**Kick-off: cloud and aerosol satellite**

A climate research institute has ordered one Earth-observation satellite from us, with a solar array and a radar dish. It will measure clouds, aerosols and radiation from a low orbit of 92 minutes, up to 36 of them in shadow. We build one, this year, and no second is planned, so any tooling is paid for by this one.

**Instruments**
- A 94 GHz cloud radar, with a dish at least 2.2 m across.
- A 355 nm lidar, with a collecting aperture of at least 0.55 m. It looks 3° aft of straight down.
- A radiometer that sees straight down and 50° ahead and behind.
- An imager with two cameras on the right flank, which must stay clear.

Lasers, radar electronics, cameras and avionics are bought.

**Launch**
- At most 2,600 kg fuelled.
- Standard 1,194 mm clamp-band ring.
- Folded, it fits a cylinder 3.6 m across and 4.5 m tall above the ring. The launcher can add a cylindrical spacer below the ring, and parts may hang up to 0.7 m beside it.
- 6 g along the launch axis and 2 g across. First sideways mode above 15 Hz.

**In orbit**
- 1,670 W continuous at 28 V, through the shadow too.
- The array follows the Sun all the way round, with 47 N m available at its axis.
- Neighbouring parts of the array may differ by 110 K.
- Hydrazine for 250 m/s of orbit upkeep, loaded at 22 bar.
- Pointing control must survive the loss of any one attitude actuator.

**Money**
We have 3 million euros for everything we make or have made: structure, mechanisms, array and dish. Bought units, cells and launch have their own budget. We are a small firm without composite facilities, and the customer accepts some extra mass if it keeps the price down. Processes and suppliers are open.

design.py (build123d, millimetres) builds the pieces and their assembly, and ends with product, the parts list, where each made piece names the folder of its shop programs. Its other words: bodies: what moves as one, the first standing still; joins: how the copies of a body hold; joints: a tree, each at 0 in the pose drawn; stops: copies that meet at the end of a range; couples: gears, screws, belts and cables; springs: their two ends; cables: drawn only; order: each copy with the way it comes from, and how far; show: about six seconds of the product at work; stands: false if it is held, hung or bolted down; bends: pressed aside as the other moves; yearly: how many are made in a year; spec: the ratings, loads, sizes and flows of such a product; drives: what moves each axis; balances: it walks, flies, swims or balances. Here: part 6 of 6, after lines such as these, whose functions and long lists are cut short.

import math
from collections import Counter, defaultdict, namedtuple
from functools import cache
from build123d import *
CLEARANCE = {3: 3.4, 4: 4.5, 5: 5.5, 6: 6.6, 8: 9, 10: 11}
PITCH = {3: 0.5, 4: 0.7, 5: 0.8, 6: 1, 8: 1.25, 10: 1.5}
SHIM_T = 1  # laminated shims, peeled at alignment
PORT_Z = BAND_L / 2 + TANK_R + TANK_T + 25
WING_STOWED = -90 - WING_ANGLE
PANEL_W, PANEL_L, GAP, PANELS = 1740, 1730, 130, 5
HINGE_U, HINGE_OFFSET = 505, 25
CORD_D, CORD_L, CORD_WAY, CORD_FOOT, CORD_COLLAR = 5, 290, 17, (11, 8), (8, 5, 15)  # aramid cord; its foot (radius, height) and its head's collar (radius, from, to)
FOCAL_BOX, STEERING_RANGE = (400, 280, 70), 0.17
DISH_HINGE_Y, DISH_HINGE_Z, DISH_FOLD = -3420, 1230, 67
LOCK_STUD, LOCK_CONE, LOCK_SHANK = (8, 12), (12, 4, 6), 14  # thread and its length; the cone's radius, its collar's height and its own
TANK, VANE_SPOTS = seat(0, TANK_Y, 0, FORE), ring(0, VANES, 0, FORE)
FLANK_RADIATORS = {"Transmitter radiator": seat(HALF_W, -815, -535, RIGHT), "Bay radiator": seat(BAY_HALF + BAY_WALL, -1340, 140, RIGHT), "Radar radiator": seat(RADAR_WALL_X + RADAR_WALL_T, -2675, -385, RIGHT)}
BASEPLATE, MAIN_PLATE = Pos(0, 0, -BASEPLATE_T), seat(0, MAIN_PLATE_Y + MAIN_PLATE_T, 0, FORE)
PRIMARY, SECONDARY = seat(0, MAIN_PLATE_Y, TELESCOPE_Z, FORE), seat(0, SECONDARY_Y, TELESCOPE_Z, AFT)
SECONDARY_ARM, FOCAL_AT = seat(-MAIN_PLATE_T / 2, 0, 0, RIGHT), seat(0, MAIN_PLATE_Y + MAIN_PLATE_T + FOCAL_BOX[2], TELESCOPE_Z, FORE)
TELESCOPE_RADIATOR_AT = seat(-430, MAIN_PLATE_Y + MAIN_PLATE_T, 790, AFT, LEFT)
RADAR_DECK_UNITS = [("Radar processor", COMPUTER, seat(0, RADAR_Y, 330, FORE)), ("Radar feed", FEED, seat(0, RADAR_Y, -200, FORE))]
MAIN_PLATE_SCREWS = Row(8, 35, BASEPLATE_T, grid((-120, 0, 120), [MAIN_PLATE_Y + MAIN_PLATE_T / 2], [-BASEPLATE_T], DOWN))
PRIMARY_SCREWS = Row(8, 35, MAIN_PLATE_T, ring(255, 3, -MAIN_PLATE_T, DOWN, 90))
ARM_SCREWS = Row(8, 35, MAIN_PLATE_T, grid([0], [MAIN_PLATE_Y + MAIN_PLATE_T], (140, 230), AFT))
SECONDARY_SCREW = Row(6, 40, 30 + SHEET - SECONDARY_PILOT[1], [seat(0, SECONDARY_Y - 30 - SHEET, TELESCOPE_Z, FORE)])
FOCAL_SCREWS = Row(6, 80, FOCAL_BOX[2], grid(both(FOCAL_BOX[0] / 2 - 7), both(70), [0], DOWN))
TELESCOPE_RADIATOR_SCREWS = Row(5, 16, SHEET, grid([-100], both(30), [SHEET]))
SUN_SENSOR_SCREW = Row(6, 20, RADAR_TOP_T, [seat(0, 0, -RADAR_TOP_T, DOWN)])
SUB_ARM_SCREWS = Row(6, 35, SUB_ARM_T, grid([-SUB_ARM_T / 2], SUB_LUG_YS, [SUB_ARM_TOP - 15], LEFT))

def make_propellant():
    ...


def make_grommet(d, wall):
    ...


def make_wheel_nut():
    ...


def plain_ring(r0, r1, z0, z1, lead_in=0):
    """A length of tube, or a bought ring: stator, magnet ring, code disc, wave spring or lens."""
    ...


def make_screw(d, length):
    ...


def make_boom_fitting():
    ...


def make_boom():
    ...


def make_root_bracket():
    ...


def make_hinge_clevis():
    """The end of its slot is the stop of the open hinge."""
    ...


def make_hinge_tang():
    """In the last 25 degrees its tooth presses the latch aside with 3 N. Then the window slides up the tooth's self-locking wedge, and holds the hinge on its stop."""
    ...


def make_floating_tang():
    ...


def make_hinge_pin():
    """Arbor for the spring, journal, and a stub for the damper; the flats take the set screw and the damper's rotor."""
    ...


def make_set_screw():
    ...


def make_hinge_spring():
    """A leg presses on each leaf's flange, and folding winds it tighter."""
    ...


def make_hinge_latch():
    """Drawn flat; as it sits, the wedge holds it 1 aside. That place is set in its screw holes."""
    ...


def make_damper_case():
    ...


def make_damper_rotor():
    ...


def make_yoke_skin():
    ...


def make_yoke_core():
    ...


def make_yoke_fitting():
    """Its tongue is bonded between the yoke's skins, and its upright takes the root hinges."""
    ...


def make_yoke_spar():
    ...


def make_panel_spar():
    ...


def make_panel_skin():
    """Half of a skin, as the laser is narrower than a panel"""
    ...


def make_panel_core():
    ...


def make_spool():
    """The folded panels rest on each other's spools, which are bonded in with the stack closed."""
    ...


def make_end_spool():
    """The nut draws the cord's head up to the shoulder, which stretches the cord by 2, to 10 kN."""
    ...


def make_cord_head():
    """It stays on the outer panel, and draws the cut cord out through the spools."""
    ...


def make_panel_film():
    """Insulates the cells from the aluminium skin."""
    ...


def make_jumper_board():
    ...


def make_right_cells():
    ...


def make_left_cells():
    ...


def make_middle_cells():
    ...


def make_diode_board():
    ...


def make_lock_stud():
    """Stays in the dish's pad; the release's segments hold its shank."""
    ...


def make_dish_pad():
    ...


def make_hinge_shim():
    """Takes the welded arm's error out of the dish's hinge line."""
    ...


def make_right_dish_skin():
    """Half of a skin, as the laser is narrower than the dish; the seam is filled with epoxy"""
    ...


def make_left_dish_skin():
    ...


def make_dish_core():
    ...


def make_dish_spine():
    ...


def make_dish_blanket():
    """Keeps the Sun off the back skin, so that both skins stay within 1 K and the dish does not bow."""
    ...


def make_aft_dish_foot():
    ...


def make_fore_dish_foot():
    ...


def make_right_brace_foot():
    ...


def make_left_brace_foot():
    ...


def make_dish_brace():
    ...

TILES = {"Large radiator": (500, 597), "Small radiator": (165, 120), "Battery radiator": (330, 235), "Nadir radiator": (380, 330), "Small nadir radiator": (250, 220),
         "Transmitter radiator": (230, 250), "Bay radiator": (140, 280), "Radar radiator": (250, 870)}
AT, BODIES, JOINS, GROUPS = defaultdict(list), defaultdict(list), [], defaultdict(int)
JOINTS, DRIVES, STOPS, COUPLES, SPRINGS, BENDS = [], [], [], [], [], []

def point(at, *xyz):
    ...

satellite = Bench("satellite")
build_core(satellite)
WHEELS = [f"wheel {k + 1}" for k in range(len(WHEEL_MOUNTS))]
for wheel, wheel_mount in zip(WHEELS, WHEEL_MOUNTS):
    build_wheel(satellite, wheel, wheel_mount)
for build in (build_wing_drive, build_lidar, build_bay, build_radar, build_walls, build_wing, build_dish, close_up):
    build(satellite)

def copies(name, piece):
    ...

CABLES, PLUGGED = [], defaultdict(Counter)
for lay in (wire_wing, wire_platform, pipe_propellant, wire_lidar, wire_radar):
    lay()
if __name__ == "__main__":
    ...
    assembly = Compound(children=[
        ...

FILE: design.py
        *copies("Boom", make_boom()),  # Boom
        *copies("Boom fitting", make_boom_fitting()),  # Boom fitting
        *copies("Root bracket", make_root_bracket()),  # Root bracket
        *copies("Yoke skin", make_yoke_skin()),  # Yoke skin
        *copies("Yoke core", make_yoke_core()),  # Yoke core
        *copies("Yoke spar", make_yoke_spar()),  # Yoke spar
        *copies("Yoke fitting", make_yoke_fitting()),  # Yoke fitting
        *copies("Spool", make_spool()),  # Spool
        *copies("End spool", make_end_spool()),  # End spool
        *copies("Cord head", make_cord_head()),  # Cord head
        *copies("Cord nut", make_wheel_nut()),  # Cord nut
        *copies("Cord foot", plain_ring(0, CORD_FOOT[0], 0, CORD_FOOT[1], 0.5)),  # Cord foot
        *copies("Panel film", make_panel_film()),  # Panel film
        *copies("Jumper board", make_jumper_board()),  # Jumper board
        *copies("Hinge clevis", make_hinge_clevis()),  # Hinge clevis
        *copies("Hinge tang", make_hinge_tang()),  # Hinge tang
        *copies("Floating tang", make_floating_tang()),  # Floating tang
        *copies("Hinge pin", make_hinge_pin()),  # Hinge pin
        *copies("Hinge spring", make_hinge_spring()),  # Hinge spring
        *copies("Set screw", make_set_screw()),  # Set screw
        *copies("Hinge latch", make_hinge_latch()),  # Hinge latch
        *copies("Damper case", make_damper_case()),  # Damper case
        *copies("Damper rotor", make_damper_rotor()),  # Damper rotor
        *copies("Panel core", make_panel_core()),  # Panel core
        *copies("Panel spar", make_panel_spar()),  # Panel spar
        *copies("Back skin", make_panel_skin()),  # Back skin
        *copies("Front skin", make_panel_skin()),  # Front skin
        *copies("Right cells", make_right_cells()),  # Right cells
        *copies("Left cells", make_left_cells()),  # Left cells
        *copies("Middle cells", make_middle_cells()),  # Middle cells
        *copies("Diode board", make_diode_board()),  # Diode board
        *copies("Dish core", make_dish_core()),  # Dish core
        *copies("Right dish face", make_right_dish_skin()),  # Right dish face
        *copies("Left dish face", make_left_dish_skin()),  # Left dish face
        *copies("Left dish back", make_left_dish_skin()),  # Left dish back
        *copies("Right dish back", make_right_dish_skin()),  # Right dish back
        *copies("Dish spine", make_dish_spine()),  # Dish spine
        *copies("Dish blanket", make_dish_blanket()),  # Dish blanket
        *copies("Aft dish foot", make_aft_dish_foot()),  # Aft dish foot
        *copies("Fore dish foot", make_fore_dish_foot()),  # Fore dish foot
        *copies("Foot shim", plain_ring(CLEARANCE[8] / 2, 30, 0, SHIM_T)),  # Foot shim
        *copies("Right brace foot", make_right_brace_foot()),  # Right brace foot
        *copies("Left brace foot", make_left_brace_foot()),  # Left brace foot
        *copies("Dish brace", make_dish_brace()),  # Dish brace
        *copies("Dish pad", make_dish_pad()),  # Dish pad
        *copies("Lock stud", make_lock_stud()),  # Lock stud
        *copies("Hinge shim", make_hinge_shim()),  # Hinge shim
        *copies("Propellant", make_propellant()),  # Propellant
        *copies("Grommet 12x3", make_grommet(12, 3)),  # Grommet 12x3
        *copies("Grommet 12x8", make_grommet(12, 8)),  # Grommet 12x8
        *copies("Grommet 12x10", make_grommet(12, 10)),  # Grommet 12x10
        *copies("Grommet 14x12", make_grommet(14, 12)),  # Grommet 14x12
        *copies("Grommet 20x3", make_grommet(20, 3)),  # Grommet 20x3
        *copies("Grommet 20x8", make_grommet(20, 8)),  # Grommet 20x8
        *copies("Grommet 20x10", make_grommet(20, 10)),  # Grommet 20x10
        *copies("Grommet 20x15", make_grommet(20, 15)),  # Grommet 20x15
        *copies("Grommet 36x20", make_grommet(36, 20)),  # Grommet 36x20
        *copies("Grommet 50x3", make_grommet(50, 3)),  # Grommet 50x3
        *copies("Grommet 50x4", make_grommet(50, 4)),  # Grommet 50x4
        *copies("Grommet 50x8", make_grommet(50, 8)),  # Grommet 50x8
        *copies("Grommet 50x10", make_grommet(50, 10)),  # Grommet 50x10
        *copies("Grommet 50x12", make_grommet(50, 12)),  # Grommet 50x12
        *copies("Grommet 50x15", make_grommet(50, 15)),  # Grommet 50x15
        *copies("Screw M3x8", make_screw(3, 8)),  # Screw M3x8
        *copies("Screw M3x12", make_screw(3, 12)),  # Screw M3x12
        *copies("Screw M4x8", make_screw(4, 8)),  # Screw M4x8
        *copies("Screw M4x10", make_screw(4, 10)),  # Screw M4x10
        *copies("Screw M4x12", make_screw(4, 12)),  # Screw M4x12
        *copies("Screw M4x16", make_screw(4, 16)),  # Screw M4x16
        *copies("Screw M4x20", make_screw(4, 20)),  # Screw M4x20
        *copies("Screw M4x50", make_screw(4, 50)),  # Screw M4x50
        *copies("Screw M5x10", make_screw(5, 10)),  # Screw M5x10
        *copies("Screw M5x12", make_screw(5, 12)),  # Screw M5x12
        *copies("Screw M5x16", make_screw(5, 16)),  # Screw M5x16
        *copies("Screw M5x20", make_screw(5, 20)),  # Screw M5x20
        *copies("Screw M6x12", make_screw(6, 12)),  # Screw M6x12
        *copies("Screw M6x16", make_screw(6, 16)),  # Screw M6x16
        *copies("Screw M6x20", make_screw(6, 20)),  # Screw M6x20
        *copies("Screw M6x25", make_screw(6, 25)),  # Screw M6x25
        *copies("Screw M6x30", make_screw(6, 30)),  # Screw M6x30
        *copies("Screw M6x35", make_screw(6, 35)),  # Screw M6x35
        *copies("Screw M6x40", make_screw(6, 40)),  # Screw M6x40
        *copies("Screw M6x80", make_screw(6, 80)),  # Screw M6x80
        *copies("Screw M8x20", make_screw(8, 20)),  # Screw M8x20
        *copies("Screw M8x25", make_screw(8, 25)),  # Screw M8x25
        *copies("Screw M8x30", make_screw(8, 30)),  # Screw M8x30
        *copies("Screw M8x35", make_screw(8, 35)),  # Screw M8x35
        *copies("Screw M8x45", make_screw(8, 45)),  # Screw M8x45
        *copies("Screw M8x70", make_screw(8, 70)),  # Screw M8x70
        *copies("Screw M8x200", make_screw(8, 200)),  # Screw M8x200
        *copies("Screw M10x25", make_screw(10, 25)),  # Screw M10x25
        *copies("Screw M10x30", make_screw(10, 30)),  # Screw M10x30
        *copies("Screw M10x35", make_screw(10, 35)),  # Screw M10x35
        *copies("Screw M10x40", make_screw(10, 40)),  # Screw M10x40
    ])

PLATE, ALLOY, FORMED, TITANIUM, STAINLESS = "aluminium 6061-T6", "aluminium 7075-T6", "aluminium 5052-H32", "titanium grade 2", "stainless steel 304"
WHITE, PALE, DARK, BLACK, GOLD, BLUE, BARE = "#f2f2f2 paint", "#b9bcc2 paint", "#303030 paint", "#101010 paint", "#8a6a0a paint", "#2b3a55 paint", "aluminium"
ORANGE = "#e09a78 plastic"
MADE = [  # material, finish, pieces
    (PLATE, WHITE, ["Upper aft deck", "Lower aft deck", "Manhole cover", "Harness hatch", "Upper front deck", "Lower front deck", "Left wall", "Right wall", "Top wall", "Bottom wall", "Outrigger", "Outrigger rib",
                    "Bay wall", "Left bay wall", "Bay roof", "Bay floor", "Roof rib", "Lidar radiator", "Radiator stay", "Sensor post", "Edge strut", "Cross strut", "Radar deck back", "Radar deck face",
                    "Top beam", "Bottom beam", "Left beam", "Right beam", "Harness duct", "Arm duct", "Mast foot", "Short mast", "Long mast", "Spider hub", "Yoke spar", "Yoke fitting", "Panel spar",
                    "Mechanism plate", "Telescope baseplate"]),
    (FORMED, WHITE, ["Aft shield", "Side shield", "Roof hood", "Roof radiator", "Thruster bracket", "Radiometer cover", "Radiometer radiator", "Telescope radiator", "Yoke skin", "Back skin", "Front skin"]),
    (PLATE, PALE, ["Radar wall", "Spider", "Dish post", "Dish pad", "Arm stay"]),
    (FORMED, PALE, ["Radar nose"]),
    (PLATE, DARK, ["Radar top", "Antenna cup", "Dish arm", "Arm root", "Arm tip", "Dish spine", "Aft dish foot", "Fore dish foot", "Boom", "Boom fitting", "Root bracket"]),
    (PLATE, BLACK, ["Dish brace", "Right brace foot", "Left brace foot", "Tracker baffle", "Emission baffle", "Calibration drum", "Chopper drum", "Telescope block"]),
    (FORMED, BLACK, ["Receiver baffle", "Sun shield", "Sun shutter", "Sun baffle"]),
    (PLATE, GOLD, ["Imager bench", "Imager cheek"]),
    (FORMED, GOLD, ["Imager cover", "Imager baffle"]),
    (PLATE, BARE, ["Core hoop", "Cross rib", "Side rib", "Shear cleat", "Wheel cheek", "Wheel base", "Cover clamp", "Drive case", "Drive cover", "Bearing retainer", "Reducer housing", "Driver case", "Driver lid",
                   "Spider post", "Radiator post", "Bearing spacer", "Chopper spacer", "Chopper sleeve", "Drum lock ring", "Post doubler", "Edge plug", "Cross plug", "Stay plug", "Telescope stay", "Lidar baseplate", "Short foot", "Tall foot",
                   "Tracker cheek", "Tracker table", "Focal housing", "Laser case", "Laser lid", "Beam expander", "Expander saddle", "Baffle saddle", "Subreflector post", "Subreflector", "Drum post"]),
    (FORMED, BARE, ["Core shell", "Core splice", "Wheel cover", "Right dish face", "Left dish face", "Right dish back", "Left dish back"]),
    (PLATE, "grey anodised aluminium", ["Spool", "End spool"]),
    (ALLOY, "dark grey anodised aluminium", ["Hinge clevis", "Hinge tang", "Floating tang", "Drive gear"]),
    (TITANIUM, "titanium", ["Tank dome", "Tank band", "Tank girth", "Tank port", "Outlet vane", "Inlet vane", "Drive shaft"]),
    ("stainless steel 420", "stainless steel", ["Wheel shaft"]),
    (STAINLESS, "stainless steel", ["Flywheel", "Hub sleeve", "Hub washer", "Wheel cap", "Hinge pin", "Drum cap", "Counterweight"]),
    ("alloy steel 42CrMo4", "steel", ["Drive pinion"]),
    ("stainless spring steel 301", "stainless steel", ["Hinge spring", "Hinge latch"]),
    ("FR4", "green plastic", ["Wheel board", "Driver board"]),
]
SAME_SHAPE = {"Front skin": "panel_skin", "Back skin": "panel_skin", "Right dish face": "right_dish_skin", "Right dish back": "right_dish_skin",
              "Left dish face": "left_dish_skin", "Left dish back": "left_dish_skin"}
BOUGHT = [  # as sold, material, finish, grams of each piece
    ("liquid hydrazine, 310 litres", "liquid hydrazine", "clear", {"Propellant": 313000}),
    ("forged 1194 separation ring, the satellite's half of the clamp-band system", ALLOY, BARE, {"Launch ring": 13000}),
    ("etched-foil heater 28 V 25 W with thermostat and cut-out", "PET", ORANGE, {"Tank heater": 60}),
    ("wall receptacle MIL-DTL-38999, shell 21", PLATE, BARE, {"Arming socket": 90}),
    ("pull-off umbilical receptacle, 37 pins", PLATE, BARE, {"Umbilical socket": 90}),
    ("arming plug MIL-DTL-38999, shell 21", PLATE, "#2e7d32 paint", {"Arming plug": 70}),
    ("propellant filter, latch valves and pressure sensor, with line heaters, 28 V", TITANIUM, "titanium", {"Valve unit": 4000}),
    ("fill and drain valve with cap, for 6.35 tube", TITANIUM, "titanium", {"Fill valve": 110}),
    ("1 N hydrazine thruster with 28 V valve and thermostatted bed heater", STAINLESS, "#c87a3a paint", {"Thruster": 290}),
    ("lithium-ion module 28 V 108 Ah with protection, thermistors and thermostatted heater", PLATE, GOLD, {"Battery": 27000}),
    ("power conditioning unit 28 V 4.5 kW with current limiters and heater switches", PLATE, BLACK, {"Power unit": 34000}),
    ("redundant on-board computer 28 V 35 W", PLATE, BLACK, {"Computer": 15000}),
    ("remote interface unit 28 V 40 W", PLATE, BLACK, {"Interface unit": 18000}),
    ("mass memory 28 V 35 W", PLATE, BLACK, {"Mass memory": 15000}),
    ("X-band transmitter 28 V 90 W", PLATE, BLACK, {"X-band transmitter": 9000}),
    ("S-band transponder 28 V 25 W", PLATE, BLACK, {"S-band transponder": 3500}),
    ("navigation receiver 28 V 10 W", PLATE, BLACK, {"Navigation receiver": 3500}),
    ("fibre-optic gyro package 28 V 25 W", PLATE, BLACK, {"Gyro": 7000}),
    ("instrument controller with motor drivers, 28 V 40 W", PLATE, BLACK, {"Instrument controller": 6500}),
    ("magnetic torquer 400 A m2, 28 V 8 W", "mild steel S235", BLACK, {"Torquer": 9000}),
    ("fluxgate magnetometer 28 V 1 W", PLATE, DARK, {"Magnetometer": 500}),
    ("star tracker head 5 V 2 W", PLATE, WHITE, {"Star tracker": 700}),
    ("coarse Sun sensor", PLATE, GOLD, {"Sun sensor": 450}),
    ("navigation patch antenna", "PC", WHITE, {"Navigation antenna": 150}),
    ("S-band helix antenna", "PC", GOLD, {"S-band antenna": 200}),
    ("S-band helix antenna with radome", "PC", WHITE, {"Zenith antenna": 300}),
    ("X-band isoflux antenna", PLATE, WHITE, {"X-band antenna": 1200}),
    *[(f"mirror-tile radiator {length} x {width}", "glass", "#9db8d8 paint" if "adir" in name or name in FLANK_RADIATORS else BLUE, {name: round(length * width / 2000)}) for name, (length, width) in TILES.items()],
    ("hermetic keyed socket, 7 pins", STAINLESS, "stainless steel", {"Hermetic socket": 20}),
    ("hermetic keyed socket, 19 pins", STAINLESS, "stainless steel", {"Laser feedthrough": 35}),
    ("copper pinch-off tube 6.35", "copper", "copper", {"Pinch tube": 4}),
    ("frameless eight-pole brushless motor 28 V 0.14 N m with Hall sensors", "electrical steel M270-35A", "copper", {"Wheel stator": 250, "Wheel magnets": 140}),
    ("stepper motor 1.8 degrees 28 V 0.13 N m with encoder", STAINLESS, "stainless steel", {"Stepper stator": 650, "Stepper rotor": 220}),
    ("strain wave reducer component set, size 14, 100:1", "alloy steel 42CrMo4", "steel", {"Circular spline": 45, "Flexspline": 20, "Wave generator": 35}),
    ("slip ring 100 V 60 A with resolver", PLATE, BARE, {"Slip ring stator": 700, "Slip ring rotor": 450}),
    ("angular-contact ball bearing 7010, 50 x 80 x 16", "bearing steel 100Cr6", "steel", {"Main bearing inner ring": 100, "Main bearing outer ring": 160}),
    ("thin-section ball bearing 6810 C4, 50 x 65 x 7, dry lubricated", "bearing steel 100Cr6", "steel", {"Drum bearing inner ring": 20, "Drum bearing outer ring": 32}),
    ("deep-groove ball bearing 6001 C4, 12 x 28 x 8, dry lubricated", "bearing steel 100Cr6", "steel", {"Chopper bearing inner ring": 7, "Chopper bearing outer ring": 15}),
    ("vane damper with silicone fluid, 100 N m s per radian", PLATE, BARE, {"Damper case": 50, "Damper rotor": 30}),
    ("hold-down release with two thermal knives, 28 V, 40 high", TITANIUM, "titanium", {"Short release": 280}),
    ("hold-down release with two thermal knives, 28 V, 78 high", TITANIUM, "titanium", {"Long release": 420}),
    ("end fitting M10 of an aramid hold-down cord", TITANIUM, "titanium", {"Cord head": 18}),
    ("end cone of an aramid hold-down cord", TITANIUM, "titanium", {"Cord foot": 13}),
    ("separation nut 28 V for an 8 mm stud", TITANIUM, "titanium", {"Dish release": 190}),
    ("stud with shear cone for a separation nut", TITANIUM, "titanium", {"Lock stud": 20}),
    ("laminated shim 1 thick, 60 round", PLATE, BARE, {"Foot shim": 7}),
    ("laminated shim 1 thick, 124 x 25", PLATE, BARE, {"Hinge shim": 8}),
    ("lapped shim ring 18 x 1", STAINLESS, "stainless steel", {"Focus shim": 1}),
    ("multi-layer insulation blanket, cut for the dish", "PET", DARK, {"Dish blanket": 2500}),
    ("polyimide film 0.05 with adhesive, cut for a panel", "PET", ORANGE, {"Panel film": 380}),
    ("polyimide jumper board 330 x 80", "FR4", ORANGE, {"Jumper board": 38}),

    *[(f"flanged cable grommet {name.split()[1]}", "PA6", "#f2f2f2 plastic", {name: 3}) for name in AT if name.startswith("Grommet")],
    ("O-ring 413 x 2", "rubber FKM", "black rubber", {"Laser seal": 8}),
    ("aluminium honeycomb 25 thick with film adhesive, cut for a panel", FORMED, WHITE, {"Panel core": 3400}),
    ("aluminium honeycomb 25 thick with film adhesive, cut for the yoke", FORMED, WHITE, {"Yoke core": 1700}),
    ("flexible aluminium honeycomb 40 thick with film adhesive", FORMED, DARK, {"Dish core": 9500}),
    *[(f"triple-junction solar cell strings with cover glass, {side.lower()} section", "glass", "#371610 paint", {f"{side} cells": grams}) for side, grams in (("Right", 1150), ("Left", 1150), ("Middle", 400))],
    ("blocking diode board 100 V 8 A", "FR4", "#a0522d plastic", {"Diode board": 60}),
    ("tripled Nd:YAG laser 355 nm, 51 Hz, 28 V 250 W", PLATE, BARE, {"Laser": 12000}),
    ("loop heat pipe evaporator 300 W", PLATE, BARE, {"Evaporator": 600}),
    ("loop heat pipe condenser, two channels", PLATE, BARE, {"Condenser": 1000}),
    ("laser diode supply 28 V 300 W", PLATE, BLACK, {"Laser supply": 16000}),
    ("lidar detectors and electronics 28 V 60 W", PLATE, BLACK, {"Lidar electronics": 7500}),
    ("piezo tip-tilt actuator with mirror and strain gauges", TITANIUM, "titanium", {"Steering base": 200, "Steering gimbal": 30, "Steering mirror": 15}),
    ("fused silica window 20 x 8", "glass", "clear", {"Laser window": 5}),
    ("fused silica lens 100 x 12", "glass", "clear", {"Exit lens": 200}),
    ("fused silica lens 35 x 8", "glass", "clear", {"Entry lens": 16}),
    ("silicon carbide mirror 620", "glass", "chrome", {"Primary mirror": 15000}),
    ("silicon carbide mirror 24", "glass", "chrome", {"Secondary mirror": 36}),
    ("sintered and ground silicon carbide plate with thread inserts", "glass", DARK, {"Telescope plate": 39600}),
    ("sintered and ground silicon carbide arm with thread inserts", "glass", DARK, {"Secondary arm": 5900}),
    ("co-alignment camera 5 V 1 W", PLATE, BLACK, {"Alignment camera": 120}),
    ("fold mirror 40", "glass", "chrome", {"Fold mirror": 90}),
    ("polarising splitters with etalon", "glass", "clear", {"Spectral filter": 900}),
    ("fibre coupler with lens", STAINLESS, "stainless steel", {"Fibre coupler": 60}),
    ("94 GHz klystron transmitter 1.5 kW pulsed, 28 V 200 W", PLATE, BLACK, {"Radar transmitter": 30000}),
    ("94 GHz receiver 28 V 25 W", PLATE, BLACK, {"Radar receiver": 6500}),
    ("radar signal processor 28 V 60 W", PLATE, BLACK, {"Radar processor": 15000}),
    ("quasi-optical feed with waveguide hybrid", PLATE, BARE, {"Radar feed": 14000}),
    ("thermal infrared camera, 3 bands, 28 V 20 W", PLATE, GOLD, {"Thermal camera": 12000}),
    ("visible and short-wave camera, 4 bands, 28 V 20 W", PLATE, GOLD, {"Solar camera": 11000}),
    ("frameless brushless motor 28 V 0.1 N m", "electrical steel M270-35A", "copper", {"Chopper stator": 150, "Chopper rotor": 70}),
    ("frameless ring stepper motor 28 V 0.6 N m", "electrical steel M270-35A", "copper", {"Drum stator": 220, "Drum rotor": 170}),
    ("optical kit encoder 26, 5 V", STAINLESS, "stainless steel", {"Chopper code ring": 12, "Chopper reader": 15}),
    ("optical ring encoder 112, 5 V", STAINLESS, "stainless steel", {"Drum code ring": 40, "Drum reader": 15}),
    ("curved quartz filter 2 thick", "glass", "clear", {"Quartz filter": 4.5}),
    ("blackbody with thermistor", PLATE, BLACK, {"Blackbody": 25}),
    ("ground quartz solar diffuser", "glass", "#f2f2f2 plastic", {"Diffuser": 25}),
    ("calibration fold mirror", PLATE, "chrome", {"Calibration mirror": 7}),
    ("aluminium-coated mirror 20", "glass", "chrome", {"Radiometer mirror": 5}),
    ("bolometer array 30 x 1", "FR4", GOLD, {"Bolometer": 5}),
    ("wave spring 26.4 x 31.4, 3.2 high when free, 60 N at 2", "stainless spring steel 301", "stainless steel", {"Wave spring": 1}),
    ("wave spring 23 x 27.6, 2.7 high when free, 30 N at 1.5", "stainless spring steel 301", "stainless steel", {"Chopper spring": 0.5}),
    ("wave spring 50.4 x 54.4, 3 high when free, 80 N at 1.5", "stainless spring steel 301", "stainless steel", {"Drum spring": 1.5}),
    ("lapped shim ring 60 x 64.8 x 1", STAINLESS, "stainless steel", {"Drum shim": 4}),
]
STANDARD = {"Wheel nut": "ISO7040 M10", "Cord nut": "ISO7040 M10", "Washer": "ISO7089 M10", "Set screw": "ISO4026 M4x8", "Dowel": "ISO2338 4x16", "Wheel seal": "ORING 230x2",
            **{f"{name} bearing {side} ring": f"BEARING {size}" for name, size in (("Wheel", 6002), ("Pinion", 6900)) for side in ("inner", "outer")},
            **{name: name.replace("Screw", "ISO4762") for name in AT if name.startswith("Screw")}}


def tapped(row):
    """The threads that a bought unit has for these screws."""
    ends = [[[round(value, 3) for value in (spot * Pos(0, 0, -depth)).position] for depth in (row.grip, row.depth())] for spot in row.seats]
    return [{"male": False, "d": row.d, "pitch": PITCH[row.d], "from": mouth, "to": floor} for mouth, floor in ends]


PIECES = {name: {"folder": SAME_SHAPE.get(name, name.lower().replace(" ", "_")), "material": material, "finish": finish} for material, finish, names in MADE for name in names}
PIECES |= {name: {"bought": sold, "material": material, "finish": finish, "grams": grams} for sold, material, finish, parts in BOUGHT for name, grams in parts.items()}
PIECES |= {name: {"bought": size} for name, size in STANDARD.items()}
for name, place, rows in (("Primary mirror", Location(), [PRIMARY_SCREWS]), ("Secondary mirror", SECONDARY, [SECONDARY_SCREW]), ("Secondary arm", SECONDARY_ARM, [ARM_SCREWS]),
                          ("Telescope plate", MAIN_PLATE, [MAIN_PLATE_SCREWS, FOCAL_SCREWS.on(FOCAL_AT), TELESCOPE_RADIATOR_SCREWS.on(TELESCOPE_RADIATOR_AT)]),
                          ("Radar feed", RADAR_DECK_UNITS[1][2], [SUB_ARM_SCREWS]), ("Sun sensor", Location(), [SUN_SENSOR_SCREW])):
    PIECES[name]["threads"] = [thread for row in rows for thread in tapped(row.on(place.inverse()))]
for name, d, start, end in (("Dish release", LOCK_STUD[0], 0, -LOCK_STUD[1]), ("Lock stud", LOCK_STUD[0], 0, -LOCK_STUD[1]), ("Cord head", 10, HINGE_OFFSET - 5, HINGE_OFFSET + 17)):
    PIECES[name]["threads"] = [{"male": True, "d": d, "pitch": PITCH[d], "from": [0, 0, start], "to": [0, 0, end]}]
for name, male in (("Arming socket", True), ("Arming plug", False)):  # the connector's coupling thread
    PIECES[name]["threads"] = [{"male": male, "d": 36, "pitch": 2.54, "from": [0, 0, 8], "to": [0, 0, 22]}]
PIECES["Hinge latch"]["flexible"] = True

product = {
    "name": "Satellite",
    "yearly": 1,
    "pieces": PIECES,
    "bodies": dict(BODIES),
    "joins": JOINS,
    "joints": JOINTS,
    "drives": DRIVES,
    "stops": STOPS,
    "couples": COUPLES,
    "springs": SPRINGS,
    "bends": BENDS,
    # Wing rail: 12 m2 of cells give 4,100 W when new, at 70 to 100 V and 60 A at most, by two trunks through boom and slip ring to the power unit.
    # Main rail: power unit and three batteries, 28 V, 60 A (1,670 W); each box has a latching current limiter. Without the arming plug on the aft deck, drives, thrusters, releases, lasers and radar are cut; the umbilical beside it feeds the rail on the ground.
    # Heater rail: 28 V, 6 A from the power unit to the tank's foil and each battery; the heaters of valves, lines and thrusters share their units' cables.
    # Wheel rail: 28 V, 4 x 3 A, by the interface unit to each wheel's socket and board, which drives the stator and reads Hall sensors and tachometers.
    # Wing stepper and its encoder: 28 V, 0.5 A from the driver board, fed and commanded by the interface unit, which excites and reads the slip ring's resolver for the wing's angle.
    # Chopper and drum motors (28 V, 1 A each), their encoders, the thermistors and the bolometers: the lower instrument controller. Cameras: the other one.
    # Lasers and steering actuators: 28 V, 11 A to each laser supply, on through the head's feedthrough; the lidar electronics time them and read the alignment camera. Radar: 28 V, 12 A to its processor.
    # Thruster and latch valves: 28 V, 0.5 A each from the interface unit, which also reads Sun sensors and magnetometers.
    # Releases: 28 V, 4 A for a minute, the wing's from the power unit and the dish's by the radar processor.
    # Data: the computer commands every unit and reads the star trackers; all four instruments write to the mass memory, which feeds the X-band transmitter.
    "cables": CABLES,
    "order": satellite.steps,
    "show": [
        {"move": {"wing": WING_STOWED, **{f"{side} beam {way}": STEERING_RANGE for side in ("left", "right") for way in ("tip", "tilt")}}, "seconds": 1},
        {"move": {"dish": DISH_FOLD, "yoke": 80, **{f"panel {k + 1}": 160 for k in range(PANELS)}}, "seconds": 1.5},
        {"move": {"dish": 0, "yoke": 0, **{f"panel {k + 1}": 0 for k in range(PANELS)}}, "seconds": 2.5},
        {"move": {"wing": 360, "chopper": 1440, "calibration drum": 180, **{name: 2880 for name in WHEELS}}, "seconds": 3, "steady": True},
    ],
    "stands": False,  # it floats in orbit; on the ground it is bolted down by its launch ring and its wing hangs in a rig
    "balances": True,
    "spec": {"grams": 2350000, "volts": 28, "watts": 1670, "loads": [{"in": "Tank dome-1", "bar": 22}, {"joint": "wing", "newton_metres": 47}],
             "flows": [{"of": "hydrazine", "bar": 22, "in": point(TANK, 0, 0, PORT_Z - 4), "out": point(TANK, 0, 0, 4 - PORT_Z), "bore": 4}]},
}
